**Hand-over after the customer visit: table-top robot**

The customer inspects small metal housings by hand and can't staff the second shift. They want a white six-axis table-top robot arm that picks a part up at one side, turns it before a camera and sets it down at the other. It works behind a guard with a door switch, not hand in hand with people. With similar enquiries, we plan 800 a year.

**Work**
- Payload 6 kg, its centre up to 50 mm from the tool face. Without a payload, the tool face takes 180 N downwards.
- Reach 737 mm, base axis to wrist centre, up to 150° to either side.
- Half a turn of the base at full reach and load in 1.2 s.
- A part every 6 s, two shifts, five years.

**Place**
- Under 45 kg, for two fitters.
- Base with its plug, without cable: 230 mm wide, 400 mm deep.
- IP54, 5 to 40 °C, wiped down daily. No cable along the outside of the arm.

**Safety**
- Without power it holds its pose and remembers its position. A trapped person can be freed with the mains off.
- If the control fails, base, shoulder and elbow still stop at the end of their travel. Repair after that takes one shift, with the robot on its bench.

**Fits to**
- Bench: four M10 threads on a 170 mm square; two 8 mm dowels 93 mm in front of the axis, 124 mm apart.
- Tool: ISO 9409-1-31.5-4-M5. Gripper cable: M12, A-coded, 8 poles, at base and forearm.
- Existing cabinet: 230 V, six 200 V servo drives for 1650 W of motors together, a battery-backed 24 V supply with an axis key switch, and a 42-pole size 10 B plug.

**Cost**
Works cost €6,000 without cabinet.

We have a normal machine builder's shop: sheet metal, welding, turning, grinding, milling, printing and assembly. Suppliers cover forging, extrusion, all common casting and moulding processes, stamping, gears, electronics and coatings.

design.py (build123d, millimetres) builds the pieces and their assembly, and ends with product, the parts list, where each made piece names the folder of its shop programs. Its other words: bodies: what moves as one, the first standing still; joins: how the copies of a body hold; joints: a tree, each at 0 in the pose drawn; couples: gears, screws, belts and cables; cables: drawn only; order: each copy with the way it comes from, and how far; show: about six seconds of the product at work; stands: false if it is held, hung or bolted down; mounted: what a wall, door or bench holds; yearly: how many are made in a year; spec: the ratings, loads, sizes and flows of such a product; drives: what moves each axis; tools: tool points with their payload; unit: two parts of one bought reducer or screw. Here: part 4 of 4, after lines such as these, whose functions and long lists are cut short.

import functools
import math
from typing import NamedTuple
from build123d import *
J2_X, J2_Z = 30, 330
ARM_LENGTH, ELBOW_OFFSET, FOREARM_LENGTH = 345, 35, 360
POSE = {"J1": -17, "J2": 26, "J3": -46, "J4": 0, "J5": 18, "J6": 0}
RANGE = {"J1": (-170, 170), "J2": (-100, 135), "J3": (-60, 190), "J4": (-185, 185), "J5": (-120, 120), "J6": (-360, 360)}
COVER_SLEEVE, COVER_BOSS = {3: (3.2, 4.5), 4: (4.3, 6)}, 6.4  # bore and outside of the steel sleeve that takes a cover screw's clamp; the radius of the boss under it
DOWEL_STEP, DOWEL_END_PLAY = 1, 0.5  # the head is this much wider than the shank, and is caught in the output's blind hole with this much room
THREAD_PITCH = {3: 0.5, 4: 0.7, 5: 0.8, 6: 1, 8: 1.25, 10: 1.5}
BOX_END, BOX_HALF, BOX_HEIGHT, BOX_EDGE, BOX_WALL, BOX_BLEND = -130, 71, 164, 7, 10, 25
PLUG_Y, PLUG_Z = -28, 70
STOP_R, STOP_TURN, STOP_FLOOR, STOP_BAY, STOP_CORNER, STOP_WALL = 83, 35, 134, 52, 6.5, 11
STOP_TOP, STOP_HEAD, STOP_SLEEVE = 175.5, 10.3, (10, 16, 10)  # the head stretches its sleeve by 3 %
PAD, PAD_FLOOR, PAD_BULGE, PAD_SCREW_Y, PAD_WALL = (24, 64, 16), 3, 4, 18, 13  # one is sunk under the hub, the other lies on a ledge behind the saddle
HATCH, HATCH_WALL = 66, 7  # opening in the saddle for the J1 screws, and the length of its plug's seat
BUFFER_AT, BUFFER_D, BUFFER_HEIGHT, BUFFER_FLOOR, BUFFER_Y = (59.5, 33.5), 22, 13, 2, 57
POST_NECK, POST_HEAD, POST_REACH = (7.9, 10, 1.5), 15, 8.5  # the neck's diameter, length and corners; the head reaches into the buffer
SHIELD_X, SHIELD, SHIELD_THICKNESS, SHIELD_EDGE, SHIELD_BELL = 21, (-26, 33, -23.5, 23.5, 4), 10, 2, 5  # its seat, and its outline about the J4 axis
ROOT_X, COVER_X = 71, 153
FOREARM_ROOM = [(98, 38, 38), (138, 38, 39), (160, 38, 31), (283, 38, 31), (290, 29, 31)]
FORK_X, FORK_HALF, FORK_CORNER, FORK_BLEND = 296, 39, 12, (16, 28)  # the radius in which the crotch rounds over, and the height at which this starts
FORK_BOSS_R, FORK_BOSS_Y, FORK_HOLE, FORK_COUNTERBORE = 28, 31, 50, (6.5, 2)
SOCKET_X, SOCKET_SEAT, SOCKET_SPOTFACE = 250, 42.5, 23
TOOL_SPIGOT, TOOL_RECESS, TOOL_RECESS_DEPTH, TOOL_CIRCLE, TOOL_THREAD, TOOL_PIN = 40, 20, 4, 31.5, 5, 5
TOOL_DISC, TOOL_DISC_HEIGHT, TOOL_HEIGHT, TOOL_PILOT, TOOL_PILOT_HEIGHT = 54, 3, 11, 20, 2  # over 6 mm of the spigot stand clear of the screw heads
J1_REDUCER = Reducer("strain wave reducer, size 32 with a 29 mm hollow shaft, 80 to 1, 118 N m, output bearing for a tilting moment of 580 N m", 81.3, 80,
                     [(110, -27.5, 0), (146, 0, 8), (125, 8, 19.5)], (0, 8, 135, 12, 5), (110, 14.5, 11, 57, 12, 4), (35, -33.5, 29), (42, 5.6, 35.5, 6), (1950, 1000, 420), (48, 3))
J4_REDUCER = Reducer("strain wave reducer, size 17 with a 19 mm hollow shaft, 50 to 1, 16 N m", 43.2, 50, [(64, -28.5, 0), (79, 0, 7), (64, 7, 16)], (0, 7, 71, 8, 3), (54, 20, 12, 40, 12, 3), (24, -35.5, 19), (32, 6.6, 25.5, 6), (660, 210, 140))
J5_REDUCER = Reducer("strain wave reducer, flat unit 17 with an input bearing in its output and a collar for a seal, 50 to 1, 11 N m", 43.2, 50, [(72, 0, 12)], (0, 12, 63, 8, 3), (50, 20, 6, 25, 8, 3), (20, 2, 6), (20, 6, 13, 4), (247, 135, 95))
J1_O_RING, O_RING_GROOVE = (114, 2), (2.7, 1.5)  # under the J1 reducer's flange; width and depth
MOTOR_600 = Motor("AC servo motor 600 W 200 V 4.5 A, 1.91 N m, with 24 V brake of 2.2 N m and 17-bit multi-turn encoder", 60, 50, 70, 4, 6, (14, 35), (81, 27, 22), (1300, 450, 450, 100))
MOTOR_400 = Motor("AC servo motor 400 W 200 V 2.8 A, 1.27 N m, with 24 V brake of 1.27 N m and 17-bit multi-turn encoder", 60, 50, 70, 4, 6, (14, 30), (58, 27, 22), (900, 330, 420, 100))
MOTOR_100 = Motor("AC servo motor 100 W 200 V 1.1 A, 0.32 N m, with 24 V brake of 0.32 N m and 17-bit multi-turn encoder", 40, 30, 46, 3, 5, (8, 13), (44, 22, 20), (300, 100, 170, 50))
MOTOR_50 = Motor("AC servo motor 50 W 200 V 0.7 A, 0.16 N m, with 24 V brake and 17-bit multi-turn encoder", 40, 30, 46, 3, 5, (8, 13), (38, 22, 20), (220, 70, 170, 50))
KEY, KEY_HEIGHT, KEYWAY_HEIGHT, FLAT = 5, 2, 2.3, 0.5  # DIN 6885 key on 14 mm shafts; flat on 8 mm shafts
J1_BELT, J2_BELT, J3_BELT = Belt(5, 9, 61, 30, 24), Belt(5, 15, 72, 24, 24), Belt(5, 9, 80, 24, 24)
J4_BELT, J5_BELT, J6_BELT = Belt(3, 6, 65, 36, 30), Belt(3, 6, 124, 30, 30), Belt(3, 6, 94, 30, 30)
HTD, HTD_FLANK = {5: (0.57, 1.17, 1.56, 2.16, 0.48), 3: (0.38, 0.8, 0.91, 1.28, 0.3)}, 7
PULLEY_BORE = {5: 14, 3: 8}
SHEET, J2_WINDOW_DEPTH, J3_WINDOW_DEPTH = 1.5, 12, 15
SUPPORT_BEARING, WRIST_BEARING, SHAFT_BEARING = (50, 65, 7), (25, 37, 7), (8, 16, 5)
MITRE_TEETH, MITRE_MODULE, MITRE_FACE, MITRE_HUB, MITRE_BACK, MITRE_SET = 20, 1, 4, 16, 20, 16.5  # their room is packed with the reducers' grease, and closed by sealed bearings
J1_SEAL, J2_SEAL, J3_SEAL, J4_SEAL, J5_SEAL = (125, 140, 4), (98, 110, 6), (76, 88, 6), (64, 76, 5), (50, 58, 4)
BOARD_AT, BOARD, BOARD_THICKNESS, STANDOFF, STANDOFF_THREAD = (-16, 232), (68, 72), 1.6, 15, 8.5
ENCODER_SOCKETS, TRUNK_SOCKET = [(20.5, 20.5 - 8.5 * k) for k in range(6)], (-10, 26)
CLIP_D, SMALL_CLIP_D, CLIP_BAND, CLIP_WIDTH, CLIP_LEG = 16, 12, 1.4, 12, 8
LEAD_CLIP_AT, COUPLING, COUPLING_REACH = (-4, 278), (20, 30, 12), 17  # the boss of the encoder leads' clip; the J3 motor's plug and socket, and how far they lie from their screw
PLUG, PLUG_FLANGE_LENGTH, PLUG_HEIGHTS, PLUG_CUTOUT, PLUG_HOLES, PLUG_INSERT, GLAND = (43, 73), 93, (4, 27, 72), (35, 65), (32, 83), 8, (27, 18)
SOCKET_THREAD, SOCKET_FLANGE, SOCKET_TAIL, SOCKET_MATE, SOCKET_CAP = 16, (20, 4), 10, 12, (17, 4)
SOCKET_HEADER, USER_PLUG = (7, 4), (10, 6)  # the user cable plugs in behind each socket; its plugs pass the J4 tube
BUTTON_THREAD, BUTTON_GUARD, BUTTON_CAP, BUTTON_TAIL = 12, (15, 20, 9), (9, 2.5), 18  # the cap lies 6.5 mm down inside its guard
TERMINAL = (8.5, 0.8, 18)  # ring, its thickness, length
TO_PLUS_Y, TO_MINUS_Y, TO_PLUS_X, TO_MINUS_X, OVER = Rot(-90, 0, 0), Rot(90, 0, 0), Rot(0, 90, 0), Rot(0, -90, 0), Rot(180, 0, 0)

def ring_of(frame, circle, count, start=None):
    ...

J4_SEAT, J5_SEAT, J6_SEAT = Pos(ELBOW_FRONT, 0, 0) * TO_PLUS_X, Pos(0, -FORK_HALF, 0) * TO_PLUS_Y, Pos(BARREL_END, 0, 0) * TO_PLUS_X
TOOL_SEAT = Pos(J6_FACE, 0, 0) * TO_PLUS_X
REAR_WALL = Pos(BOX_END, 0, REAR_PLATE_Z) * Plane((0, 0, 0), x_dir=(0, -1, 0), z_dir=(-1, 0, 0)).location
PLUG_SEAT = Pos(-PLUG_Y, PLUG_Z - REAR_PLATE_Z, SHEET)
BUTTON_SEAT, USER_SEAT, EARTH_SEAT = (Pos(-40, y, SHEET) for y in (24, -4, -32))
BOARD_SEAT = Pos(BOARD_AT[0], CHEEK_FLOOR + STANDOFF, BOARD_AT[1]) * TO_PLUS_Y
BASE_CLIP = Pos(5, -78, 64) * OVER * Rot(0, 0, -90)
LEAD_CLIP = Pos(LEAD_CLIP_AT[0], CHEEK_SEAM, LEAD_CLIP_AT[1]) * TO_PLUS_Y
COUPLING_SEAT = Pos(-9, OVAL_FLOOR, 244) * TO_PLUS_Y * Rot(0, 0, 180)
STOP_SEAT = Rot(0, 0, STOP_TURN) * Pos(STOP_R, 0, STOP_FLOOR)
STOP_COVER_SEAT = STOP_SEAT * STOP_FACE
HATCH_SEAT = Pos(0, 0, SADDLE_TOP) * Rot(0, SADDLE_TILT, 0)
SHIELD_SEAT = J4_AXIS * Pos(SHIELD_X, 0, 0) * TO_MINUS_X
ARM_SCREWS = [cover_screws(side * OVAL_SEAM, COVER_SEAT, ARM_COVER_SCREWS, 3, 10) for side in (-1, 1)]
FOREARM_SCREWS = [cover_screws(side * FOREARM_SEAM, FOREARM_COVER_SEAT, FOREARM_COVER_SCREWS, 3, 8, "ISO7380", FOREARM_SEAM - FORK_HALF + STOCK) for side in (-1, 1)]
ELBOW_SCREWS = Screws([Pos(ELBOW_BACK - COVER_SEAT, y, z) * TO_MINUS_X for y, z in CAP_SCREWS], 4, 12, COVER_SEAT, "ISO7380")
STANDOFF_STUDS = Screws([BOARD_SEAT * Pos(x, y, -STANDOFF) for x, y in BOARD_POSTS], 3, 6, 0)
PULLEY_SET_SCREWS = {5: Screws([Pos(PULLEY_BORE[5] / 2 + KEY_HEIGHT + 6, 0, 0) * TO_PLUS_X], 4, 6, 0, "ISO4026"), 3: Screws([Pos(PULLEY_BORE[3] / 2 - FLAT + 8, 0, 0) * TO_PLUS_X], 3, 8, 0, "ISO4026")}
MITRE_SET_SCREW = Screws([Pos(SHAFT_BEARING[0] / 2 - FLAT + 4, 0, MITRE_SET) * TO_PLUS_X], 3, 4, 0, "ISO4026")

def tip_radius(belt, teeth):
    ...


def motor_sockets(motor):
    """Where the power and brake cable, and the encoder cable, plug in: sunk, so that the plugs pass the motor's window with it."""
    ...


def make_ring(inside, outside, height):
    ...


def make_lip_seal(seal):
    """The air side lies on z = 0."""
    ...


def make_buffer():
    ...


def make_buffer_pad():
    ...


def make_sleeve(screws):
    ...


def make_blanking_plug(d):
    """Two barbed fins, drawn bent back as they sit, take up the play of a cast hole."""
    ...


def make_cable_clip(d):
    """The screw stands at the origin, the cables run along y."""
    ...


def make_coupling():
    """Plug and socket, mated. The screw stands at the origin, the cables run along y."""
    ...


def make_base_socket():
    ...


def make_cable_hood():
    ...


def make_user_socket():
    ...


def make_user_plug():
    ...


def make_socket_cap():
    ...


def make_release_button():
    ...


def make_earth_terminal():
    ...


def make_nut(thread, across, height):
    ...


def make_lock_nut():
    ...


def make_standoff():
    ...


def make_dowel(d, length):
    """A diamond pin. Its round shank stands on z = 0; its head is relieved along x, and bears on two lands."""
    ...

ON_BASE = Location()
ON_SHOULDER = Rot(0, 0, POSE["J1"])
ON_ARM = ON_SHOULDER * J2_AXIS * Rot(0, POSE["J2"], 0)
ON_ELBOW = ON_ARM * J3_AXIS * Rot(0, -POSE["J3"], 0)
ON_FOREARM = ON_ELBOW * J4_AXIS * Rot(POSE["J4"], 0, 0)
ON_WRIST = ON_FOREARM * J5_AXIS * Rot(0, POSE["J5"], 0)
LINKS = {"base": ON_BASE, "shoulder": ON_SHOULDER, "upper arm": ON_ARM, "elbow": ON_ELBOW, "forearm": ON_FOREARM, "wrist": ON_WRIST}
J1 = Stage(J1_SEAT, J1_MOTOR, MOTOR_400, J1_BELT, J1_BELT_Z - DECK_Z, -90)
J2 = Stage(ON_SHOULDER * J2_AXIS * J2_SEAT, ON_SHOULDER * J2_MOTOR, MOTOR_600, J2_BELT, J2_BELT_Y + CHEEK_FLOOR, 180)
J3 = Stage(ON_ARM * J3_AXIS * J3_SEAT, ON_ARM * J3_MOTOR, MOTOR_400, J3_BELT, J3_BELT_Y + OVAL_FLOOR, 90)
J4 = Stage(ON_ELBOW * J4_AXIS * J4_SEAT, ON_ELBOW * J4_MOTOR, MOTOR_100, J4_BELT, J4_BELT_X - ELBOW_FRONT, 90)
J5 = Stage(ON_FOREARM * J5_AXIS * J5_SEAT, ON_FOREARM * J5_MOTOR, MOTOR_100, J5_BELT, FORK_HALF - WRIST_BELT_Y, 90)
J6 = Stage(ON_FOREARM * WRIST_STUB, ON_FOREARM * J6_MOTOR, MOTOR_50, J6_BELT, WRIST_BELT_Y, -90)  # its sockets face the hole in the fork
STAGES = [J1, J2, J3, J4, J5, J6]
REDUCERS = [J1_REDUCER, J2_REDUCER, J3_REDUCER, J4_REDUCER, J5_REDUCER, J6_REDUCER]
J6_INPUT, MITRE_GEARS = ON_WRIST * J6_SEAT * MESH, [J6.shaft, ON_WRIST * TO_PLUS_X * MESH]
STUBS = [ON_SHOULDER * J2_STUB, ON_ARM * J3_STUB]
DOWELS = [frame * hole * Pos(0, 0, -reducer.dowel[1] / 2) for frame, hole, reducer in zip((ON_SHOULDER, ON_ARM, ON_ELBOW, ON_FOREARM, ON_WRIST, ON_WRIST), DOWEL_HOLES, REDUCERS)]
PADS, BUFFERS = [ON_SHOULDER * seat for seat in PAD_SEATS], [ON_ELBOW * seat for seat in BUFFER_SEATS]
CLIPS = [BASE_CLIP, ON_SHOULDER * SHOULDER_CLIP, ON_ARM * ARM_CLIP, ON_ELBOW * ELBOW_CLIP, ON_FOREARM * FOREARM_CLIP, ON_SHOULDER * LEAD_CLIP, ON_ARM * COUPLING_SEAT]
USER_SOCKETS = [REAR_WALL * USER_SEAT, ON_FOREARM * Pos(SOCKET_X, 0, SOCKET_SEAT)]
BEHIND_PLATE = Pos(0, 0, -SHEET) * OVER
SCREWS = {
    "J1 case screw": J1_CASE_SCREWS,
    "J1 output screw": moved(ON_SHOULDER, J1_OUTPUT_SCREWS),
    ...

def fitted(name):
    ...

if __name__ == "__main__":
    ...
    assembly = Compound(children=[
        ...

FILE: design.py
        ON_FOREARM * Pos(ROOT_X + 10, 0, 0) * TO_PLUS_X * make_lip_seal(J4_SEAL),  # J4 seal-1
        J5.seat * Pos(0, 0, J5_REDUCER.case[-1][2] + J5_SEAL[2]) * OVER * make_lip_seal(J5_SEAL),  # J5 seal-1
        *[place * make_dowel(*J1_REDUCER.dowel) for place in DOWELS[:3]],  # Large dowel
        *[place * make_dowel(*J4_REDUCER.dowel) for place in DOWELS[3:]],  # Small dowel
        STOP_SEAT * Pos(0, 0, STOP_TOP - STOP_FLOOR - STOP_SLEEVE[2]) * make_ring(*STOP_SLEEVE),  # Stop sleeve-1
        *[place * make_buffer_pad() for place in PADS],  # Buffer pad

        *[place * make_buffer() for place in BUFFERS],  # Buffer
        *[place * make_sleeve(ELBOW_SCREWS) for name in ("Shoulder cover screw", "Cap screw") for place in SCREWS[name].mouths],  # Large sleeve
        *[place * make_sleeve(ARM_SCREWS[0]) for place in SCREWS["Arm cover screw"].mouths],  # Arm sleeve
        *[place * make_sleeve(FOREARM_SCREWS[0]) for place in SCREWS["Forearm cover screw"].mouths],  # Forearm sleeve
        ON_SHOULDER * HATCH_SEAT * make_blanking_plug(HATCH),  # Saddle plug-1
        ON_FOREARM * Pos(FORK_X, 0, 0) * TO_PLUS_X * make_blanking_plug(FORK_HOLE),  # Fork plug-1
        *[place * make_cable_clip(CLIP_D) for place in CLIPS[:4]],  # Cable clip
        *[place * make_cable_clip(SMALL_CLIP_D) for place in CLIPS[4:6]],  # Small clip
        CLIPS[6] * make_coupling(),  # J3 coupling-1
        *[ON_SHOULDER * place * make_standoff() for place in STANDOFF_STUDS.places],  # Standoff
        REAR_WALL * PLUG_SEAT * make_base_socket(),  # Base socket-1
        REAR_WALL * PLUG_SEAT * make_cable_hood(),  # Cable hood-1
        *[place * make_user_socket() for place in USER_SOCKETS],  # User socket
        *[place * Pos(0, 0, -SOCKET_TAIL) * make_user_plug() for place in USER_SOCKETS],  # User plug
        *[place * Pos(0, 0, SOCKET_FLANGE[1]) * make_socket_cap() for place in USER_SOCKETS],  # Socket cap
        USER_SOCKETS[0] * BEHIND_PLATE * make_nut(SOCKET_THREAD, 19, 3),  # Socket nut-1
        REAR_WALL * BUTTON_SEAT * make_release_button(),  # Brake release button-1
        REAR_WALL * BUTTON_SEAT * BEHIND_PLATE * make_nut(BUTTON_THREAD, 14, 2.5),  # Button nut-1
        REAR_WALL * EARTH_SEAT * BEHIND_PLATE * make_earth_terminal(),  # Earth terminal-1
        *[place * OVER * make_lock_nut() for name in ("Base socket screw", "Earth screw") for place in SCREWS[name].mouths],  # Lock nut
        *[screw for screw in fitted("J1 case screw")],  # J1 case screw
        *[screw for screw in fitted("J1 output screw")],  # J1 output screw
        *[screw for screw in fitted("J2 case screw")],  # J2 case screw
        *[screw for screw in fitted("J2 output screw")],  # J2 output screw
        *[screw for screw in fitted("J3 case screw")],  # J3 case screw
        *[screw for screw in fitted("J3 output screw")],  # J3 output screw
        *[screw for screw in fitted("J4 case screw")],  # J4 case screw
        *[screw for screw in fitted("J4 output screw")],  # J4 output screw
        *[screw for screw in fitted("J5 case screw")],  # J5 case screw
        *[screw for screw in fitted("J5 output screw")],  # J5 output screw
        *[screw for screw in fitted("J6 case screw")],  # J6 case screw
        *[screw for screw in fitted("J6 output screw")],  # J6 output screw
        *[screw for screw in fitted("J1 pulley screw")],  # J1 pulley screw
        *[screw for screw in fitted("J4 pulley screw")],  # J4 pulley screw
        *[screw for screw in fitted("J5 pulley screw")],  # J5 pulley screw
        *[screw for screw in fitted("J1 plate screw")],  # J1 plate screw
        *[screw for screw in fitted("J2 plate screw")],  # J2 plate screw
        *[screw for screw in fitted("J3 plate screw")],  # J3 plate screw
        *[screw for screw in fitted("J4 plate screw")],  # J4 plate screw
        *[screw for screw in fitted("J5 plate screw")],  # J5 plate screw
        *[screw for screw in fitted("J6 plate screw")],  # J6 plate screw
        *[screw for screw in fitted("J1 motor screw")],  # J1 motor screw
        *[screw for screw in fitted("Large motor screw")],  # Large motor screw
        *[screw for screw in fitted("Small motor screw")],  # Small motor screw
        *[screw for screw in fitted("Large set screw")],  # Large set screw
        *[screw for screw in fitted("Small set screw")],  # Small set screw
        *[screw for screw in fitted("Gear set screw")],  # Gear set screw
        *[screw for screw in fitted("Stub screw")],  # Stub screw
        *[screw for screw in fitted("Wrist stub screw")],  # Wrist stub screw
        *[screw for screw in fitted("Shoulder cover screw")],  # Shoulder cover screw
        *[screw for screw in fitted("Arm cover screw")],  # Arm cover screw
        *[screw for screw in fitted("Forearm cover screw")],  # Forearm cover screw
        *[screw for screw in fitted("Cap screw")],  # Cap screw
        *[screw for screw in fitted("Bottom screw")],  # Bottom screw
        *[screw for screw in fitted("Foot screw")],  # Foot screw
        *[screw for screw in fitted("Connector plate screw")],  # Connector plate screw
        *[screw for screw in fitted("Base socket screw")],  # Base socket screw
        *[screw for screw in fitted("Earth screw")],  # Earth screw
        *[screw for screw in fitted("Board screw")],  # Board screw
        *[screw for screw in fitted("Clip screw")],  # Clip screw
        *[screw for screw in fitted("Buffer screw")],  # Buffer screw
        *[screw for screw in fitted("Shield screw")],  # Shield screw
        *[screw for screw in fitted("Stop screw")],  # Stop screw
        *[screw for screw in fitted("Pad screw")],  # Pad screw
        *[screw for screw in fitted("Dog screw")],  # Dog screw
        *[screw for screw in fitted("Zero hole screw")],  # Zero hole screw
    ])


# ================================================================ the product
def xyz(vector):
    return [round(v, 4) for v in vector]


def copies(name, *numbers):
    return [f"{name}-{k}" for k in numbers or (1,)]


def screws(name, share=0, shares=1):
    """The copies of these screws, or one of equal shares of them."""
    each = len(SCREWS[name].places) // shares
    return copies(name, *range(share * each + 1, (share + 1) * each + 1))


def threads(mouths, d, depth, pitch=None, male=False):
    return [{"male": male, "d": d, "pitch": pitch or THREAD_PITCH[d], "from": xyz(place.position), "to": xyz((place * Pos(0, 0, -depth)).position)} for place in mouths]


def made(name, material, finish, **more):
    return {name: {"folder": name.lower().replace(" ", "_"), "material": material, "finish": finish, **more}}


def bought(name, what, material, finish, grams, **more):
    return {name: {"bought": what, "material": material, "finish": finish, "grams": grams, **more}}


def reducer_pieces(joint, reducer):
    (_, face, thickness, circle, count, size), finish = reducer.output, "blackened steel" if joint in ("J5", "J6") else "bright steel"
    case = threads(ring_of(OVER, *reducer.flange[2:4]), reducer.flange[4], reducer.flange[1]) if joint == "J5" else []
    end = threads(ring_of(Pos(0, 0, reducer.shaft[1]) * OVER, *reducer.end[2:]), 3, reducer.end[1]) if reducer.end else []
    output = threads(ring_of(Pos(0, 0, face), circle, count), size, thickness - 1.5)
    return {name: piece for part, grams, holes in zip(("case", "output", "input"), reducer.grams, (case, output, end))
            for name, piece in bought(f"{joint} reducer {part}", reducer.name, "steel", finish, grams, threads=holes).items()}


def motor_name(motor):
    return " ".join(motor.name.split()[3:5])


def motor_pieces(motor):
    looks = {"stator": ("steel", "black paint"), "rotor": ("steel", "bright steel"), "brake": ("steel", "dark grey paint"), "encoder": ("PBT-GF30", "black plastic")}
    return {name: piece for (part, look), grams in zip(looks.items(), motor.grams) for name, piece in bought(f"{motor_name(motor)} {part}", motor.name, *look, grams).items()}


def belt_piece(joint, belt):
    what = f"timing belt round-tooth {belt.pitch} mm, {belt.width} wide, endless, {belt.teeth * belt.pitch} long, {belt.teeth} teeth"
    return bought(f"{joint} belt", what, "rubber", "black rubber", round(belt.teeth * belt.pitch**2 * belt.width / 1300, 1), flexible=True)


def pulley_piece(name, belt, grams, kind="flanged"):
    root, screw = tip_radius(belt, belt.driver) - HTD[belt.pitch][3], PULLEY_SET_SCREWS[belt.pitch]
    seat = PULLEY_BORE[belt.pitch] / 2 + KEYWAY_HEIGHT * (belt.pitch == 5)
    what = f"timing pulley HTD {belt.pitch}M, {belt.driver} teeth, {belt.width} mm belt, bore {PULLEY_BORE[belt.pitch]}, {kind}, without hub"
    return bought(name, what, "aluminium 6061", "aluminium", grams, threads=threads([Pos(root, 0, 0) * TO_PLUS_X], screw.size, root - seat))


def bearing_pieces(name, what, inner, outer):
    return bought(f"{name} inner ring", what, "bearing steel", "ground steel", inner) | bought(f"{name} outer ring", what, "bearing steel", "ground steel", outer)


WHITE, TEAL = "#eeebe0", "#0b8a9c"
PLUG_NAME = "heavy duty connector, size 10 B, 42 poles and earth, 250 V 10 A, with bulkhead housing, locking levers and hood"
SOCKET_NAME = "circular connector M12 A, 8 pins, panel, front mount, with a latched plug at its back, 30 V, 2 A"
PIECES = [
    *(made(name, "aluminium A356", f"{WHITE} paint") for name in ("Base", "Shoulder", "Upper arm", "Elbow housing")),
    made("Forearm", "aluminium A356", f"{WHITE} paint", threads=threads([Pos(SOCKET_X, 0, SOCKET_SEAT)], SOCKET_THREAD, SOCKET_SEAT - FOREARM_ROOM[0][1], 1.5)),
    made("Wrist body", "aluminium A356", f"{TEAL} paint"),
    *(made(name, "ABS", f"{WHITE} plastic") for name in ("Shoulder belt cover", "Shoulder cable cover", "Arm belt cover", "Arm cable cover", "Elbow cap", "Forearm near cover", "Forearm far cover")),
    *(made(name, "foam", "dark grey foam") for name in ("Shoulder gasket", "Arm gasket", "Plate gasket", "Bottom gasket")),
    *(made(name, "foam", "light grey foam") for name in ("Forearm gasket", "Cap gasket")),
    *(made(name, "steel DC01", "zinc steel") for name in ("Bottom plate", "Connector plate")),
    *(made(name, "mild steel S235", "zinc steel") for name in ("J1 motor plate", "Wrist motor plate")),
    made("Arm motor plate", "aluminium 6061-T6", "aluminium"),
    *(made(name, "steel C45", "blackened steel") for name in ("Tool flange", "Support stub", "Wrist stub")),
    made("Cross shaft", "steel C45", "bright steel"),
    made("Buffer post", "structural steel S355", "blackened steel"),
    made("Stop pin", "structural steel S355", "zinc steel"),
    made("Stop cover", "steel DC01", f"{WHITE} paint"),
    made("Stop dog", "steel C45", "zinc steel"),
    *(made(name, "aluminium 6061-T6", "anodised aluminium") for name in ("J1 pulley", "J4 pulley", "J5 pulley")),
    *(made(name, "acetal (POM)", "white plastic") for name in ("J1 cable tube", "J4 cable tube", "J4 belt shield")),
    made("Battery board", "FR4", "green plastic"),
    *(reducer_pieces(f"J{k}", reducer) for k, reducer in enumerate(REDUCERS, 1)),
    *(motor_pieces(motor) for motor in (MOTOR_600, MOTOR_400, MOTOR_100, MOTOR_50)),
    *(belt_piece(f"J{k}", stage.belt) for k, stage in enumerate(STAGES, 1)),
    pulley_piece("Wide pulley", J2_BELT, 40),
    pulley_piece("Narrow pulley", J3_BELT, 26),
    pulley_piece("Small pulley", J6_BELT, 12),
    *(pulley_piece(f"J{k} pulley", STAGES[k - 1].belt, grams, "plain") for k, grams in ((2, 38), (3, 24), (6, 11))),
    bought("Mitre gear", f"mitre gear, module {MITRE_MODULE}, {MITRE_TEETH} teeth, bore 8, hardened", "steel", "blackened steel", 16,
           threads=threads([Pos(MITRE_HUB / 2, 0, MITRE_SET) * TO_PLUS_X], MITRE_SET_SCREW.size, (MITRE_HUB - SHAFT_BEARING[0]) / 2)),
    bearing_pieces("Support bearing", "thin section ball bearing 6810-2RS, 50 x 65 x 7, 6.1 kN", 21, 31),
    bearing_pieces("Wrist bearing", "thin section ball bearing 6805-2RS, 25 x 37 x 7, 4.3 kN", 9, 13),
    bearing_pieces("Pulley bearing", "thin section ball bearing 6804-2RS, 20 x 32 x 7, 4 kN", 7, 11),
    bearing_pieces("Shaft bearing", "ball bearing 688-2RS, 8 x 16 x 5, 1.25 kN", 1.5, 2.5),
    bought("Gear shim", "shim ring 8 x 11 x 1", "steel", "bright steel", 0.3),
    *(bought(f"J{k} seal", "rotary shaft seal {} x {} x {}, type A, nbr".format(*seal), "rubber", "black rubber", 12 if k < 5 else 4) for k, seal in enumerate((J1_SEAL, J2_SEAL, J3_SEAL, J4_SEAL, J5_SEAL), 1)),
    *(bought(name, "diamond locating pin {} x {}, head {}, press-fit shank, hardened and ground".format(*reducer.dowel, reducer.dowel[0] + DOWEL_STEP), "steel", "ground steel", grams)
      for name, reducer, grams in (("Large dowel", J1_REDUCER, 0.9), ("Small dowel", J4_REDUCER, 0.3))),
    {"J1 O-ring": {"bought": "ORING {}x{}".format(*J1_O_RING)}, "Lock nut": {"bought": "ISO10511 M4"}},
    bought("Buffer", f"polyurethane bumper cap {BUFFER_D} x {BUFFER_HEIGHT} for a {POST_HEAD} mm post, 90 Shore A, with a steel washer moulded in", "TPU", "black rubber", 4.5),
    bought("Buffer pad", "polyurethane bumper pad {} x {} x {}, 95 Shore A, with a steel strip moulded in".format(*PAD), "TPU", f"{WHITE} rubber", 38),
    bought("Stop sleeve", "polyurethane tube {} x {} x {}, 95 Shore A".format(*STOP_SLEEVE), "TPU", "black rubber", 1.5),
    *(bought(name, "compression limiter {} x {} x {}, split, zinc plated".format(*COVER_SLEEVE[group.size], group.grip), "steel", "zinc steel", grams)
      for name, group, grams in (("Large sleeve", ELBOW_SCREWS, 0.5), ("Arm sleeve", ARM_SCREWS[0], 0.3), ("Forearm sleeve", FOREARM_SCREWS[0], 0.2))),
    *(bought(name, f"finned blanking plug for holes of {d - 2} to {d + 2} mm", "TPE", f"{WHITE} plastic", 5) for name, d in (("Saddle plug", HATCH), ("Fork plug", FORK_HOLE))),
    *(bought(name, f"P-clip of black nylon for a {d} mm bundle and an M5 screw", "pa6", "black plastic", d / 10) for name, d in (("Cable clip", CLIP_D), ("Small clip", SMALL_CLIP_D))),
    bought("Standoff", "brass spacer M3 x 15 with a 6 mm stud", "brass", "brass", 3.3,
           threads=threads([Pos()], 3, STANDOFF_STUDS.length, male=True) + threads([Pos(0, 0, STANDOFF)], 3, 6)),
    bought("Base socket", PLUG_NAME, "aluminium", "grey paint", 210),
    bought("Cable hood", PLUG_NAME, "aluminium", "grey paint", 290),
    bought("User socket", SOCKET_NAME, "brass, nickel plated", "black nickel", 21,
           threads=threads([Pos()], SOCKET_THREAD, SOCKET_TAIL, 1.5, True) + threads([Pos(0, 0, SOCKET_FLANGE[1])], SOCKET_MATE, 9, 1)),
    bought("User plug", SOCKET_NAME, "pa6", "black plastic", 0.5),
    bought("J3 coupling", "latched and keyed plug and socket, 12 poles, 250 V 5 A, with a foot for an M5 screw", "pa6", "black plastic", 9),
    bought("Socket cap", "screw cap for an M12 socket", "pa6", "black plastic", 2, threads=threads([Pos()], SOCKET_MATE, 6, 1, True)),
    bought("Socket nut", "thin nut M16 x 1.5 for a panel socket", "brass, nickel plated", "nickel", 2.8, threads=threads([OVER], SOCKET_THREAD, 3, 1.5)),
    bought("Brake release button", "momentary push button for a 12 mm hole, with a guard collar, 24 V 2 A", "stainless steel", "stainless steel", 20, threads=threads([Pos()], BUTTON_THREAD, BUTTON_TAIL - 4, 1, True)),
    bought("Button nut", "thin nut M12 x 1 for a panel button", "brass, nickel plated", "nickel", 1.2, threads=threads([OVER], BUTTON_THREAD, 2.5, 1)),
    bought("Earth terminal", "M4 ring lug for 1.5 mm2", "copper", "tin", 1),
    {name: {"bought": f"{group.standard} M{group.size}x{group.length}"} for name, group in SCREWS.items()},
]

# For each joint: the number of its motor's copy, its motor plate, the motor's pulley and the driven one
MOTOR_COPIES = [1, 1, 2, 1, 2, 1]
PLATES = ["J1 motor plate-1", "Arm motor plate-1", "Arm motor plate-2", "Wrist motor plate-1", "Wrist motor plate-2", "Wrist motor plate-3"]
DRIVERS = ["Narrow pulley-1", "Wide pulley-1", "Narrow pulley-2", "Small pulley-1", "Small pulley-2", "Small pulley-3"]
DRIVEN = [f"{name} pulley-1" for name in POSE]
PINNED = ["Shoulder-1", "Upper arm-1", "Elbow housing-1", "Forearm-1", "Wrist body-1", "Tool flange-1"]
CARRIERS = ["base", "shoulder", "upper arm", "elbow", "forearm", "forearm"]


def motor_copies(k, *parts):
    return [f"{motor_name(STAGES[k - 1].motor)} {part}-{MOTOR_COPIES[k - 1]}" for part in parts]


def motor_fixings(k):
    """The motor's screws, and the set screw of its pulley: the name, the share and the number of shares."""
    size, share = "Large" if k <= 3 else "Small", (k - 1) % 3
    own = ("J1 motor screw", 0, 1) if k == 1 else ("Large motor screw", k - 2, 2) if k <= 3 else ("Small motor screw", share, 3)
    return own, (f"{size} set screw", share, len(SCREWS[f"{size} set screw"].places))


def motor_set(k):
    return [*motor_copies(k, "stator", "brake", "encoder"), PLATES[k - 1], *screws(*motor_fixings(k)[0]), *screws(f"J{k} plate screw"), f"J{k} belt-1"]


def case(k):
    return [f"J{k} reducer case-1", *screws(f"J{k} case screw")]


def dowel(k):
    return f"Large dowel-{k}" if k <= 3 else f"Small dowel-{k - 3}"


def output(k):
    return [f"J{k} reducer output-1", dowel(k), *screws(f"J{k} output screw")]


# The sleeves that are pressed into each cover
SLEEVES = {cover: copies(sleeve, *range(first, first + count)) for cover, sleeve, first, count in (
    ("Shoulder belt cover-1", "Large sleeve", 1, 7), ("Shoulder cable cover-1", "Large sleeve", 8, 7), ("Elbow cap-1", "Large sleeve", 15, 4), ("Arm belt cover-1", "Arm sleeve", 1, 6),
    ("Arm cable cover-1", "Arm sleeve", 7, 6), ("Forearm near cover-1", "Forearm sleeve", 1, 8), ("Forearm far cover-1", "Forearm sleeve", 9, 8))}


def sleeved(*covers):
    return [copy for cover in covers for copy in (cover, *SLEEVES[cover])]


BODIES = {
    "base": ["Base-1"],
    "shoulder": ["Shoulder-1", *output(1), *case(2), *motor_set(2), "J1 seal-1", "J1 cable tube-1", "Stop dog-1", *screws("Dog screw"), *copies("Buffer pad", 1, 2), *screws("Pad screw"), "Saddle plug-1",
                 "Support stub-1", *screws("Stub screw", 0, 2), "Zero hole screw-1", "Support bearing inner ring-1",
                 "Battery board-1", *copies("Standoff", 1, 2, 3), *screws("Board screw"), "Cable clip-2", "Small clip-2", *copies("Clip screw", 2, 6),
                 *sleeved("Shoulder belt cover-1", "Shoulder cable cover-1"), *copies("Shoulder gasket", 1, 2), *screws("Shoulder cover screw")],
    "upper arm": ["Upper arm-1", *output(2), *case(3), *motor_set(3), "J2 seal-1", "Support bearing outer ring-1", "Support stub-2", *screws("Stub screw", 1, 2), "Zero hole screw-2", "Support bearing inner ring-2",
                  "Cable clip-3", "J3 coupling-1", *copies("Clip screw", 3, 7), *sleeved("Arm belt cover-1", "Arm cable cover-1"), *copies("Arm gasket", 1, 2), *screws("Arm cover screw")],
    "elbow": ["Elbow housing-1", *output(3), *case(4), *motor_set(4), "J3 seal-1", "Support bearing outer ring-2", *copies("Buffer post", 1, 2), *copies("Buffer", 1, 2), *screws("Buffer screw"),
              "J4 belt shield-1", *screws("Shield screw"), "Cable clip-4", "Clip screw-4", *sleeved("Elbow cap-1"), "Cap gasket-1", *screws("Cap screw")],
    "forearm": ["Forearm-1", *output(4), *case(5), *motor_set(5), *motor_set(6), "J4 seal-1", "J5 seal-1", "J4 cable tube-1", "Fork plug-1", "Pulley bearing outer ring-1", "Wrist stub-1", *screws("Wrist stub screw"),
                "Wrist bearing inner ring-1", *copies("Shaft bearing outer ring", 1, 2), "User socket-2", "User plug-2", "Socket cap-2", "Small clip-1", "Clip screw-5",
                *sleeved("Forearm near cover-1", "Forearm far cover-1"), *copies("Forearm gasket", 1, 2), *screws("Forearm cover screw")],
    "wrist": ["Wrist body-1", *output(5), *case(6), "Wrist bearing outer ring-1"],
    "flange": ["Tool flange-1", *output(6)],
    "J1 input": ["J1 reducer input-1", DRIVEN[0], *screws("J1 pulley screw")],
    "J2 input": ["J2 reducer input-1", DRIVEN[1], "Large set screw-4"],
    "J3 input": ["J3 reducer input-1", DRIVEN[2], "Large set screw-5"],
    "J4 input": ["J4 reducer input-1", DRIVEN[3], *screws("J4 pulley screw")],
    "J5 input": ["J5 reducer input-1", DRIVEN[4], *screws("J5 pulley screw"), "Pulley bearing inner ring-1"],
    "J6 input": ["J6 reducer input-1", "Mitre gear-2", "Gear set screw-2", "Gear shim-2"],
    "cross shaft": ["Cross shaft-1", DRIVEN[5], "Small set screw-4", "Mitre gear-1", "Gear set screw-1", *copies("Gear shim", 1, 3), *copies("Shaft bearing inner ring", 1, 2)],
    **{f"J{k} rotor": [*motor_copies(k, "rotor"), DRIVERS[k - 1], *screws(*motor_fixings(k)[1])] for k in range(1, 7)},
}
AXES = [J1.seat, J2.seat, J3.seat * OVER, J4.seat, J5.seat, ON_WRIST * J6_SEAT]
CHAIN = [*LINKS, "flange"]
# Rated and peak torque at the joint in N m, the lesser of the motor's through its gearing and the reducer's own; speed in degrees a second
RATINGS = [(88, 137, 300), (133, 280, 250), (47, 110, 320), (13, 34, 450), (11, 23, 450), (3.7, 12, 600)]


def hinge(name, on, moves, place, **more):
    return {"name": name, "type": "hinge", "on": on, "moves": moves, "at": xyz(place.position), "axis": xyz(place.z_axis.direction), **more}


def put(names, place=None, travel=40, way=1):
    """They come along z of the place."""
    names = [names] if isinstance(names, str) else names
    return {"put": names} if place is None else {"put": names, "from": xyz(place.z_axis.direction * way), "travel": travel}


def drive_in(name, share=0, shares=1):
    group, names = SCREWS[name], screws(name, share, shares)
    return put(names, group.places[share * len(names)], group.length + 12)


def group(name, *steps):
    return {"group": name, "steps": list(steps)}


def motor_group(k):
    stage, (motor_screw, set_screw) = STAGES[k - 1], motor_fixings(k)
    return group(f"J{k} motor", put(motor_copies(k, "stator", "rotor", "brake", "encoder")), put(PLATES[k - 1], stage.mount), drive_in(*motor_screw), put(DRIVERS[k - 1], stage.mount), drive_in(*set_screw))


def reducer_copies(k):
    return [f"J{k} reducer {part}-1" for part in ("case", "output", "input")]


def reducer_group(k, *fixing):
    return group(f"J{k} reducer", put(reducer_copies(k)), put(DRIVEN[k - 1], STAGES[k - 1].seat, way=-1), drive_in(*fixing))


def pinned(k):
    """The bare link that a joint drives, and its pin."""
    return [put(PINNED[k - 1]), put(dowel(k), DOWELS[k - 1])]


def rings(name, k=1):
    return [f"{name} inner ring-{k}", f"{name} outer ring-{k}"]


def support_steps(k):
    stub = STUBS[k - 1]
    return [put(rings("Support bearing", k), stub, 60), put(f"Support stub-{k}", stub, 60), drive_in("Stub screw", k - 1, 2), drive_in("Zero hole screw", k - 1, 2)]


def belt_on(k):
    return [{"put": [f"J{k} belt-1"], "in_place": "wound"}, drive_in(f"J{k} plate screw")]


def cover_on(cover, gasket_copy, side, *fixing):
    name = cover.rpartition("-")[0].lower()
    return [group(name, put(cover), put(SLEEVES[cover], side, 15, -1)), put(gasket_copy, side), put(f"@{name}", side), drive_in(*fixing)]


def cover_steps(frame, link, covers):
    sides = [frame * TO_MINUS_Y, frame * TO_PLUS_Y]
    return [step for k, (side, cover) in enumerate(zip(sides, covers)) for step in cover_on(f"{link} {cover} cover-1", f"{link} gasket-{k + 1}", side, f"{link} cover screw", k, 2)]


def moves(frame, *steps):
    """A way out by straight moves in a link's frame."""
    return [xyz((frame * Pos(step)).position - frame.position) for step in steps]


ORDER = [
    put("Base-1"), put("Cable clip-1", BASE_CLIP, 80), drive_in("Clip screw", 0, len(CLIPS)),
    put("J1 O-ring-1", ON_BASE), reducer_group(1, "J1 pulley screw"), put("@J1 reducer", ON_BASE, 80), drive_in("J1 case screw"),
    motor_group(1), put("@J1 motor", ON_BASE, 160, -1), *belt_on(1), put("J1 cable tube-1", ON_BASE, 90),
    group("shoulder", *pinned(1), put("J1 seal-1", ON_BASE, way=-1), put("Stop dog-1", ON_BASE, way=-1), drive_in("Dog screw"),
          *(step for k, seat in enumerate(PADS) for step in (put(f"Buffer pad-{k + 1}", seat), drive_in("Pad screw", k, 2)))),
    put("@shoulder", ON_BASE), drive_in("J1 output screw"), put("Saddle plug-1", ON_SHOULDER * HATCH_SEAT),
    group("stop pin", put("Stop pin-1"), put("Stop sleeve-1", ON_BASE)), put("@stop pin", STOP_COVER_SEAT), put("Stop cover-1", STOP_COVER_SEAT), drive_in("Stop screw"),
    motor_group(2), put("@J2 motor", J2.mount, 170),
    group("upper arm", *pinned(2), put("J2 seal-1", J2.seat, way=-1)), put("@upper arm", ON_ARM, 150),
    reducer_group(2, "Large set screw", 3, 5), put("@J2 reducer", J2.seat, 80, -1), drive_in("J2 case screw"), drive_in("J2 output screw"), *support_steps(1), *belt_on(2),
    motor_group(3), put("@J3 motor", J3.mount, 140),
    group("elbow", *pinned(3), put("J3 seal-1", J3.seat, way=-1)), put("@elbow", ON_ARM, 170),
    reducer_group(3, "Large set screw", 4, 5), put("@J3 reducer", J3.seat, 60, -1), drive_in("J3 case screw"), drive_in("J3 output screw"), *support_steps(2), *belt_on(3),
    *(step for k, seat in enumerate(BUFFERS) for step in (put(f"Buffer post-{k + 1}", seat), put(f"Buffer-{k + 1}", seat), drive_in("Buffer screw", k, 2))),
    reducer_group(4, "J4 pulley screw"), put("@J4 reducer", J4.seat, 60), drive_in("J4 case screw"),
    motor_group(4), put("@J4 motor", J4.mount, 120, -1), *belt_on(4), put("J4 cable tube-1", J4.seat, 80), put("J4 belt shield-1", ON_ELBOW * SHIELD_SEAT, 110), drive_in("Shield screw"),
    group("forearm", *pinned(4), put("J4 seal-1", J4.seat, way=-1)), put("@forearm", J4.seat), drive_in("J4 output screw"),
    put("User socket-2", ON_FOREARM), {"put": ["User plug-2"], "path": moves(ON_FOREARM, (0, 0, -20), (0, -70, 0))}, put("Socket cap-2", ON_FOREARM),
    *(step for k in (5, 6) for step in (motor_group(k), put(f"@J{k} motor", STAGES[k - 1].mount, 110))), put("Fork plug-1", J4.seat, 120),
    group("J6 reducer", put(reducer_copies(6)), put("Gear shim-2", J6_INPUT, way=-1), put("Mitre gear-2", J6_INPUT, way=-1), drive_in("Gear set screw", 1, 2)),
    group("tool flange", *pinned(6)),
    group("J5 reducer", put(reducer_copies(5)), put("J5 seal-1", J5.seat)),
    group("wrist", *pinned(5), put("@J5 reducer", J5.seat, way=-1), drive_in("J5 output screw"), put(rings("Wrist bearing"), J6.seat),
          put("@J6 reducer", J6_INPUT, 60), drive_in("J6 case screw"), put("@tool flange", J6_INPUT), drive_in("J6 output screw")),
    group("J5 pulley", put(DRIVEN[4]), put(rings("Pulley bearing"), J5.seat)),
    put("@wrist", J4.seat, 90), put("@J5 pulley", J5.seat, way=-1), drive_in("J5 pulley screw"), drive_in("J5 case screw"),
    group("cross shaft", put("Wrist stub-1"), put(rings("Shaft bearing", 1), J6.seat, way=-1), put("Cross shaft-1", J6.seat, 50), put(rings("Shaft bearing", 2), J6.seat),
          put("Gear shim-1", J6.seat, way=-1), put("Mitre gear-1", J6.seat, way=-1), drive_in("Gear set screw", 0, 2)),
    put("@cross shaft", J6.seat, 50), drive_in("Wrist stub screw"), put("Gear shim-3", J6.seat), put(DRIVEN[5], J6.seat), drive_in("Small set screw", 3, 4), *belt_on(5), *belt_on(6),
    *(step for k, clip in enumerate(("Cable clip-2", "Cable clip-3", "Cable clip-4", "Small clip-1", "Small clip-2", "J3 coupling-1"), 1) for step in (put(clip, CLIPS[k], 90), drive_in("Clip screw", k, len(CLIPS)))),
    put(copies("Standoff", 1, 2, 3), STUBS[0]), put("Battery board-1", STUBS[0]), drive_in("Board screw"),
    group("connector plate", put("Connector plate-1"), put("Base socket-1", REAR_WALL), drive_in("Base socket screw"), drive_in("Earth screw"), put("Earth terminal-1", REAR_WALL, way=-1),
          put(copies("Lock nut", 1, 2, 3, 4, 5), REAR_WALL, way=-1), put(["User socket-1", "Brake release button-1"], REAR_WALL), put(["Socket nut-1", "Button nut-1"], REAR_WALL, way=-1),
          put("User plug-1", REAR_WALL, way=-1), put("Socket cap-1", REAR_WALL)),
    put("Plate gasket-1", REAR_WALL), put("@connector plate", REAR_WALL), drive_in("Connector plate screw"), put("Cable hood-1", REAR_WALL),
    put("Bottom gasket-1", ON_BASE, way=-1), put("Bottom plate-1", ON_BASE, way=-1), drive_in("Bottom screw"), drive_in("Foot screw"),
    *cover_steps(ON_SHOULDER, "Shoulder", ("belt", "cable")), *cover_steps(ON_ARM, "Arm", ("belt", "cable")), *cover_steps(ON_FOREARM, "Forearm", ("near", "far")),
    *cover_on("Elbow cap-1", "Cap gasket-1", ON_ELBOW * TO_MINUS_X, "Cap screw"),
]


# ================================================================ the harness
# It passes J1 to J4 on their axes. Every lead goes through a clip, padded with foam tape, on each side of every joint that it crosses, so no plug takes twist or pull.
# Between the clips the leads are loose, greased ETFE cores in a braided sleeve, laid slack at the middle of the range; no joint twists them by more than 450 degrees a metre.
# Every lead ends in a latched plug that passes the tubes. A new J1 belt is slipped over the base socket's insert, a new J4 belt, with the shield off, over the drawn-back ends of the forearm's leads.
# Each lead is longer than drawn, so that its plug comes out with its motor or plate
class Station(NamedTuple):
    """A place on a cable's way, in its link's frame; spread flattens or tightens the bundle along x, y and z."""
    link: str
    point: tuple
    way: tuple
    spread: tuple = (1, 1, 1)


TIGHT, CLIPPED = (0.75, 0.75, 0.75), (0.65, 0.65, 0.65)
INSERT_X = BOX_END - SHEET + PLUG_INSERT
RUNS = {
    "socket": [Station("base", (INSERT_X, PLUG_Y - 10, PLUG_Z + 4), (1, 0, 0), (1, 0.6, 3)), Station("base", (-70, -46, 62), (8, -2, -1))],
    "base clip": [Station("base", (-4, -62, 54.6), (1, 0, 0)), Station("base", (14, -62, 54.6), (1, 0, 0))],
    "J1": [Station("base", (66, -8, 50), (0, 1, 0)), Station("base", (16, 58, 50), (-1, 0, 0)), Station("base", (-24, 26, 58), (0, -4, 1)), Station("base", (-5, 2, 84), (1, -1, 3)), Station("base", (0, 0, 112), (0, 0, 1)),
           Station("shoulder", (0, 0, 176), (0, 0, 1)), Station("shoulder", (11, 0, 198), (1, 0, 1)), Station("shoulder", (36, 15, 206), (3, 4, 0.4)), Station("shoulder", (40, 45, 209), (0, 6, 1))],
    "shoulder clip": [Station("shoulder", (42, 69.4, 242), (0, 0, 1)), Station("shoulder", (42, 69.4, 262), (0, 0, 1))],
    "J2": [Station("shoulder", (28, 88, 314), (0, 0, 1), TIGHT), Station("shoulder", (J2_X, 66, J2_Z + 6), (0, -1, 0)), Station("upper arm", (0, 32, 0), (0, -1, 0)), Station("upper arm", (-1, 8, 26), (-1, 0, 10)),
           Station("upper arm", (-8, 14, 95), (0, 1, 5)), Station("upper arm", (-2, 40, 160), (0, 1, 2), (2, 0.5, 0.5)), Station("upper arm", (2, 51, 185), (0, 1, 2), (2, 0.4, 0.4))],
    "arm clip": [Station("upper arm", (8, 73.4, 240), (0, 0, 1)), Station("upper arm", (8, 73.4, 262), (0, 0, 1))],
    "J3": [Station("upper arm", (31, 83, 342), (0, 0, 1)), Station("upper arm", (0, 83, 379), (-1, 0, 0)), Station("upper arm", (-29, 85, 355), (0, 0, -1), TIGHT), Station("upper arm", (-13, 81, 334), (5, -4, -1), TIGHT),
           Station("upper arm", (0, 58, 339), (1, -6, 1), TIGHT), Station("elbow", (-1, 44, 1), (-1, -6, 1), TIGHT), Station("elbow", (-20, 24, 5), (-5, -3, 0))],
    "elbow clip": [Station("elbow", (-44.4, 15, 27), (0, 0, 1)), Station("elbow", (-44.4, 15, 39), (0, 0, 1))],
    "J4": [Station("elbow", (-20, 22, 62), (1, 0, 0), TIGHT), Station("elbow", (2, 0, 63), (0, -1, 0), TIGHT), Station("elbow", (-25, -24, 62), (-1, 0, 0), TIGHT), Station("elbow", (-69, -12, 40), (0, 0, -1), TIGHT),
           Station("elbow", (-46, -16, 19), (1, 0, 0), TIGHT), Station("elbow", (-14, -6, 30), (4, 1, 1), TIGHT), Station("elbow", (SHIELD_X - SHIELD_THICKNESS, 0, ELBOW_OFFSET), (1, 0, 0), TIGHT), Station("forearm", (100, 0, 0), (1, 0, 0), TIGHT)],
    "forearm clip": [Station("forearm", (x, 23.6, 6), (1, 0, 0), CLIPPED) for x in (162, 174)],
}
# Each cable's diameter and its lane in the bundle: radius and angle
LANES = {"P2": (5, 5.5, 135), "P3": (5, 0, 0), "P4": (4, 5.5, 45), "P5": (4, 5.5, 0), "P6": (4, 5.5, 183), "trunk": (5, 5.5, 295), "user": (3.5, 5.5, 88),
         "E1": (3, 5.5, 235), "E3": (3, 5.5, 272), "E4": (3, 5.5, 135), "E5": (3, 5.5, 310), "E6": (3, 5.5, 233)}


def spot(link, point, way):
    frame = LINKS[link]
    return [link, xyz((frame * Pos(point)).position), xyz(((frame * Pos(way)).position - frame.position).normalized())]


def in_bundle(cable, first, last):
    """The cable's points from one run to another; its lane is carried along without twist."""
    _, r, turn = LANES[cable]
    names, found, across, before = list(RUNS), [], Vector(0, 0, 1), Vector(1, 0, 0)
    for name, stations in RUNS.items():
        for link, point, way, spread in stations:
            along = Vector(spot(link, point, way)[2])
            across, before = (across - (before + along) * (across.dot(along) / (1 + before.dot(along)))).normalized(), along
            lane = across.rotate(Axis((0, 0, 0), along), turn) * r
            local = (LINKS[link].inverse() * Pos(LINKS[link].position + lane)).position
            if names.index(first) <= names.index(name) <= names.index(last):
                found.append(spot(link, [p + s * v for p, s, v in zip(point, spread, local)], way))
    return found


def backward(points):
    return [[link, point, [-v for v in way]] for link, point, way in points[::-1]]


def into(link, place):
    return [link, xyz(place.position), xyz(-place.z_axis.direction)]


def into_motor(k, socket):
    return into(CARRIERS[k - 1], STAGES[k - 1].stator * motor_sockets(STAGES[k - 1].motor)[socket])


def into_board(point):
    return into("shoulder", ON_SHOULDER * BOARD_SEAT * Pos(*point, BOARD_THICKNESS))


def off_board(k, point, way):
    return [*backward([into_board(ENCODER_SOCKETS[k - 1])]), spot("shoulder", point, way)]


def turned_back(name, first, last, u, v):
    """The cable's points as far as a clip in which it points up, then over in a half circle, and down again at x = u and y = v."""
    points = in_bundle(name, first, last)
    link, at, _ = points[-1]
    x, y, z = (LINKS[link].inverse() * Pos(*at)).position
    return [*points, spot(link, ((x + u) / 2, (y + v) / 2, z + math.dist((x, y), (u, v)) / 2), (u - x, v - y, 0)), spot(link, (u, v, z), (0, 0, -1))]


def at_coupling(side, end):
    """Where a lead leaves the J3 coupling, at its upper (1) or lower (-1) end."""
    x, y, z = COUPLING_SEAT.position
    return spot("upper arm", (x - COUPLING_REACH + 4 * side, y + COUPLING[2] / 2, z + end * COUPLING[1] / 2), (0, 0, -1))


def cable(d, finish, *points):
    return {"d": d, "finish": f"{finish} rubber", "through": list(points)}


def power(k, last, *points):
    return cable(LANES[f"P{k}"][0], ORANGE, *in_bundle(f"P{k}", "socket", last), *points)

def encoder(k, *points):
    """From the board through the leads' own clip into J2."""
    x, y, z = (LEAD_CLIP * Pos(SMALL_CLIP_D / 2 + CLIP_LEG, 0, SMALL_CLIP_D / 2 + CLIP_BAND)).position
    across, out = ((-2, -2), (2, -2), (-2, 2), (2, 2))[6 - k]
    clip = [spot("shoulder", (x + across, y + out, z + side * CLIP_WIDTH / 2), (0, 0, 1)) for side in (-1, 1)]
    start = off_board(k, (x + 2 * across, y + out + 3, BOARD_AT[1] - ENCODER_SOCKETS[k - 1][1] + 11), (0, 0, 1))
    return cable(LANES[f"E{k}"][0], GREEN, *start, *clip, *points)


def at_user_plug(k, way):
    link = ("base", "forearm")[k]
    plug = LINKS[link].inverse() * USER_SOCKETS[k] * Pos(0, 0, 2 - SOCKET_TAIL - USER_PLUG[1])
    return spot(link, plug.position + Vector(way) * (USER_PLUG[0] / 2 * (1 - 2 * k)), way)


ORANGE, GREEN = "#d9661f", "#2f8f4e"
CABLES = [
    cable(5, ORANGE, spot("base", (INSERT_X, PLUG_Y - 10, PLUG_Z - 26), (1, 0, 0)), spot("base", (-50, -42, 34), (1, 0, 0)), spot("base", (-32, -24, 35), (0, 1, 0)), into_motor(1, 0)),
    cable(5, ORANGE, *turned_back("P2", "socket", "shoulder clip", 20, 89), spot("shoulder", (24, 88, 244), (1, -1, -5)), spot("shoulder", (33, 64, 221), (1, -6, -1)), spot("shoulder", (22, 38, 226), (-5, -3, 1)), into_motor(2, 0)),
    cable(5, ORANGE, *turned_back("P3", "socket", "arm clip", -22, 70), at_coupling(1, 1)),
    cable(4, ORANGE, *turned_back("P4", "socket", "elbow clip", -22, 4), into_motor(4, 0)),
    power(5, "forearm clip", into_motor(5, 0)),
    power(6, "forearm clip", spot("forearm", (205, 19, 27), (3, -2, 2)), spot("forearm", (250, 11, 27), (5, -2, 0)), spot("forearm", (275, -3, 26), (5, -3, -1)), spot("forearm", (291, -9, 7), (0, 0, -1)), into_motor(6, 0)),
    cable(5, "#3a3a3a", *turned_back("trunk", "socket", "shoulder clip", 59, 89), spot("shoulder", (57, 89, 232), (-1, 0, -6)), spot("shoulder", (28, 92, 207), (-1, 0, 0)), spot("shoulder", (-10, 94, 206), (-1, 0, 0)), into_board(TRUNK_SOCKET)),
    cable(3, GREEN, *off_board(1, (22, 92, 214), (1, 0, 0)), spot("shoulder", (44, 90, 236), (0, 0, 1)), *backward(turned_back("E1", "base clip", "shoulder clip", 44, 90)),
          spot("base", (-22, -30, 46), (0, 1, 0)), spot("base", (-30, -4, 42), (-1, 2, 0)), into_motor(1, 1)),
    cable(3, GREEN, *off_board(2, (18, 89, 222), (1, 0, 0)), spot("shoulder", (29, 72, 224), (0, -1, 0)), spot("shoulder", (27, 50, 226), (-1, -4, 0)), into_motor(2, 1)),
    encoder(3, *turned_back("E3", "J2", "arm clip", -30, 70), at_coupling(-1, 1)),
    encoder(4, *turned_back("E4", "J2", "elbow clip", -32, -6), into_motor(4, 1)),
    encoder(5, *in_bundle("E5", "J2", "forearm clip"), into_motor(5, 1)),
    encoder(6, *in_bundle("E6", "J2", "forearm clip"), spot("forearm", (203, 10, 24), (2, -4, 2)), spot("forearm", (245, -11, 26), (1, 0, 0)), spot("forearm", (278, -12, 25), (1, 0, 0)), spot("forearm", (289, -11, 15), (0, 0, -1)),
            into_motor(6, 1)),
    # The J3 motor's two leads are plugged on the bench, go in with it, and end at the coupling under the arm's cable cover
    *(cable(d, colour, at_coupling(side, -1), spot("upper arm", (-22 + 3 * side, 60, 205), (0, -1, -2)), spot("upper arm", (-20 + 4 * side, 49, 178), (0, -1, -3)), spot("upper arm", (-9 + 7 * side, 26, 165), (1, -4, 0)), into_motor(3, socket))
      for d, colour, side, socket in ((5, ORANGE, 1, 0), (3, GREEN, -1, 1))),
    cable(3.5, "#3b5fa8", at_user_plug(0, (0, 0, 1)), spot("base", (-102, 42, 88), (1, 0, 0)), spot("base", (-58, 40, 78), (4, 0, -1)), spot("base", (-40, 0, 70), (0, -1, 0)), spot("base", (-32, -44, 60), (1, -2, 0)),
          *in_bundle("user", "base clip", "forearm clip"), spot("forearm", (204, 6, 27), (6, -3, 1)), at_user_plug(1, (1, 0, 0))),
    # The button's two leads, the earth wire, and the cable to the cabinet
    *(cable(1.5, finish, spot("base", (BOX_END - SHEET + BUTTON_TAIL, 40, z), (1, 0, 0)), spot("base", (-62, 40, z), (1, 0, 0)), spot("base", (-44, 0, z), (0, -1, 0)), spot("base", (-62, PLUG_Y - 10, z), (-1, 0, 0)),
            spot("base", (INSERT_X, PLUG_Y - 10, z), (-1, 0, 0))) for finish, z in (("red", 100), ("black", 98))),
    cable(3, "#b5c92a", spot("base", (BOX_END + 2.4, 40 - TERMINAL[2], 43), (0, -1, 0)), spot("base", (BOX_END + 3, PLUG_Y + PLUG_CUTOUT[0] / 2 - 0.5, 43), (0, -1, 0))),
    cable(16, "black", *backward([into("base", REAR_WALL * PLUG_SEAT * Pos(0, 0, PLUG_HEIGHTS[2] + GLAND[1]))]), spot("base", (-280, PLUG_Y - 10, 39), (-3, -1, -4)), spot("base", (-335, PLUG_Y - 35, 8), (-2, -1, 0))),
]

product = {
    "name": "Six-axis table-top robot, 6 kg payload, 737 mm reach",
    "yearly": 800,
    "pieces": {name: piece for pieces in PIECES for name, piece in pieces.items()},
    "bodies": BODIES,
    # The oversize of the seals, and the k5 journals of cross shaft and J5 pulley, are drawn at their nominal sizes
    "joins": [["Shaft bearing outer ring-1", "Wrist stub-1", "glue"], *([post, "Elbow housing-1", "glue"] for post in copies("Buffer post", 1, 2)), *([first, second, "press"] for first, second in (
        ("Stop sleeve-1", "Stop pin-1"), ("Saddle plug-1", "Shoulder-1"), ("Fork plug-1", "Forearm-1"),
        ("J1 seal-1", "Shoulder-1"), ("J2 seal-1", "Upper arm-1"), ("J3 seal-1", "Elbow housing-1"), ("J4 seal-1", "Forearm-1"),
        ("J5 seal-1", "J5 reducer case-1"),
        ("Support bearing outer ring-1", "Upper arm-1"), ("Support bearing outer ring-2", "Elbow housing-1"), ("Wrist bearing outer ring-1", "Wrist body-1"),
        ("Pulley bearing inner ring-1", "J5 pulley-1"), *((f"Shaft bearing inner ring-{k}", "Cross shaft-1") for k in (1, 2)),
        *((dowel(k), link) for k, link in enumerate(PINNED, 1)), *((sleeve, cover) for cover, sleeves in SLEEVES.items() for sleeve in sleeves)))],
    "joints": [
        *(hinge(name, CHAIN[k], CHAIN[k + 1], AXES[k], range=[end - POSE[name] for end in RANGE[name]]) for k, name in enumerate(POSE)),
        *(hinge(f"{name} input", CHAIN[k], f"{name} input", AXES[k]) for k, name in enumerate(POSE)),
        # The cross shaft runs in the forearm's stub, on the J5 axis, and is counted on the wrist, with whose mitre gear it meshes.
        # When J5 turns, the J6 motor turns with it to keep the flange still
        hinge("cross shaft", "wrist", "cross shaft", J6.seat),
        *(hinge(f"{name} rotor", CARRIERS[k], f"{name} rotor", STAGES[k].mount) for k, name in enumerate(POSE)),
    ],
    "couples": [
        *({"follows": f"{name} input", "drive": name, "ratio": -REDUCERS[k].ratio, "between": [f"{name} reducer input-1", f"{name} reducer output-1"], "unit": True} for k, name in enumerate(POSE)),
        {"follows": "cross shaft", "drive": "J6 input", "ratio": -1, "between": copies("Mitre gear", 1, 2)},
        *({"follows": f"{name} rotor", "drive": "cross shaft" if name == "J6" else f"{name} input", "between": [DRIVERS[k], DRIVEN[k]], "belt": f"{name} belt-1"} for k, name in enumerate(POSE)),
    ],
    "drives": [{"joint": f"J{k}", "by": motor_copies(k, "stator", "rotor"), "rated": rated, "peak": peak, "speed": speed, "brake": True, **({"with": "J5"} if k == 6 else {})}
               for k, (rated, peak, speed) in enumerate(RATINGS, 1)],
    # The payload holds with its centre of mass up to 50 mm from the tool face.
    "tools": [{"on": "Tool flange-1", "at": xyz((ON_WRIST * TOOL_SEAT * Pos(0, 0, TOOL_HEIGHT)).position), "payload_kg": 6}],
    # The cabinet, which is left out, takes 230 V, 2 kVA through its fuses, and feeds these rails through 41 of the 42 poles of the base socket.
    # Its two-channel stop circuit, opened by the stop button or the door of the guard behind which the robot works, cuts the first two.
    # Motors: one servo drive each, with an overload trip, three phases of 200 V, limited to 4.3, 9.4, 3.5, 2.8, 2.3 and 1.5 A for J1 to J6; power cables 1 to 6, with earth.
    # Brakes: 24 V 2 A, one output each and one return for all, a pair in the same power cables.
    # When one of J2 to J5 has stayed above its rated torque for 1 s, the controller stops the arm and closes the brakes.
    # Brake release: 24 V 1 A from a battery-backed supply of its own, ahead of the stop circuit, so it is live with the door open, the stop button pressed or the mains off.
    # It goes out and back by the two leads of the guarded button on the connector plate, then through the cabinet's key switch to the one brake that this selects, and home by the brakes' unswitched return.
    # The brake is open only while the button is held. A diode in each brake output keeps this feed from the other five, and the turned key holds the drives off.
    # Encoders: 5 V 1 A and one RS-485 pair each, by the signal trunk to the battery board and on by encoder cables 1 to 6; its two 3.6 V cells keep the turn counts.
    # Tool: 24 V 2 A and six signals from the user's own supply, by the user cable between the two M12 sockets.
    # Earth: from the base socket to the earth screw of the connector plate, and by each power cable to its motor, whose plate is screwed to bare metal of its link.
    "cables": CABLES,
    "order": ORDER,
    "show": [
        {"move": {"J1": -70, "J2": 18, "J3": 8, "J5": -10}, "seconds": 1.2},
        {"move": {"J2": -10, "J3": 25, "J5": 35}, "seconds": 0.8},
        {"move": {"J1": 20, "J2": -30, "J3": 55, "J4": 120, "J5": -70, "J6": 180}, "seconds": 1.4},
        {"move": {"J1": 105, "J2": 0, "J3": 25, "J4": 0, "J5": 25, "J6": -180}, "seconds": 1.4},
        {"move": {"J2": 22, "J3": 16, "J5": -6}, "seconds": 0.7},
        {"move": {"J1": 0, "J2": 0, "J3": 0, "J5": 0, "J6": 0}, "seconds": 1.2},
    ],
    "stands": False,
    "mounted": ["Base-1"],
    "spec": {"grams": 38000, "volts": 230, "watts": 1650, "ip": 54, "loads": [{"on": "Tool flange-1", "newtons": 180}], "mates": [["Tool flange-1", f"PCD {TOOL_CIRCLE}"]]},
}
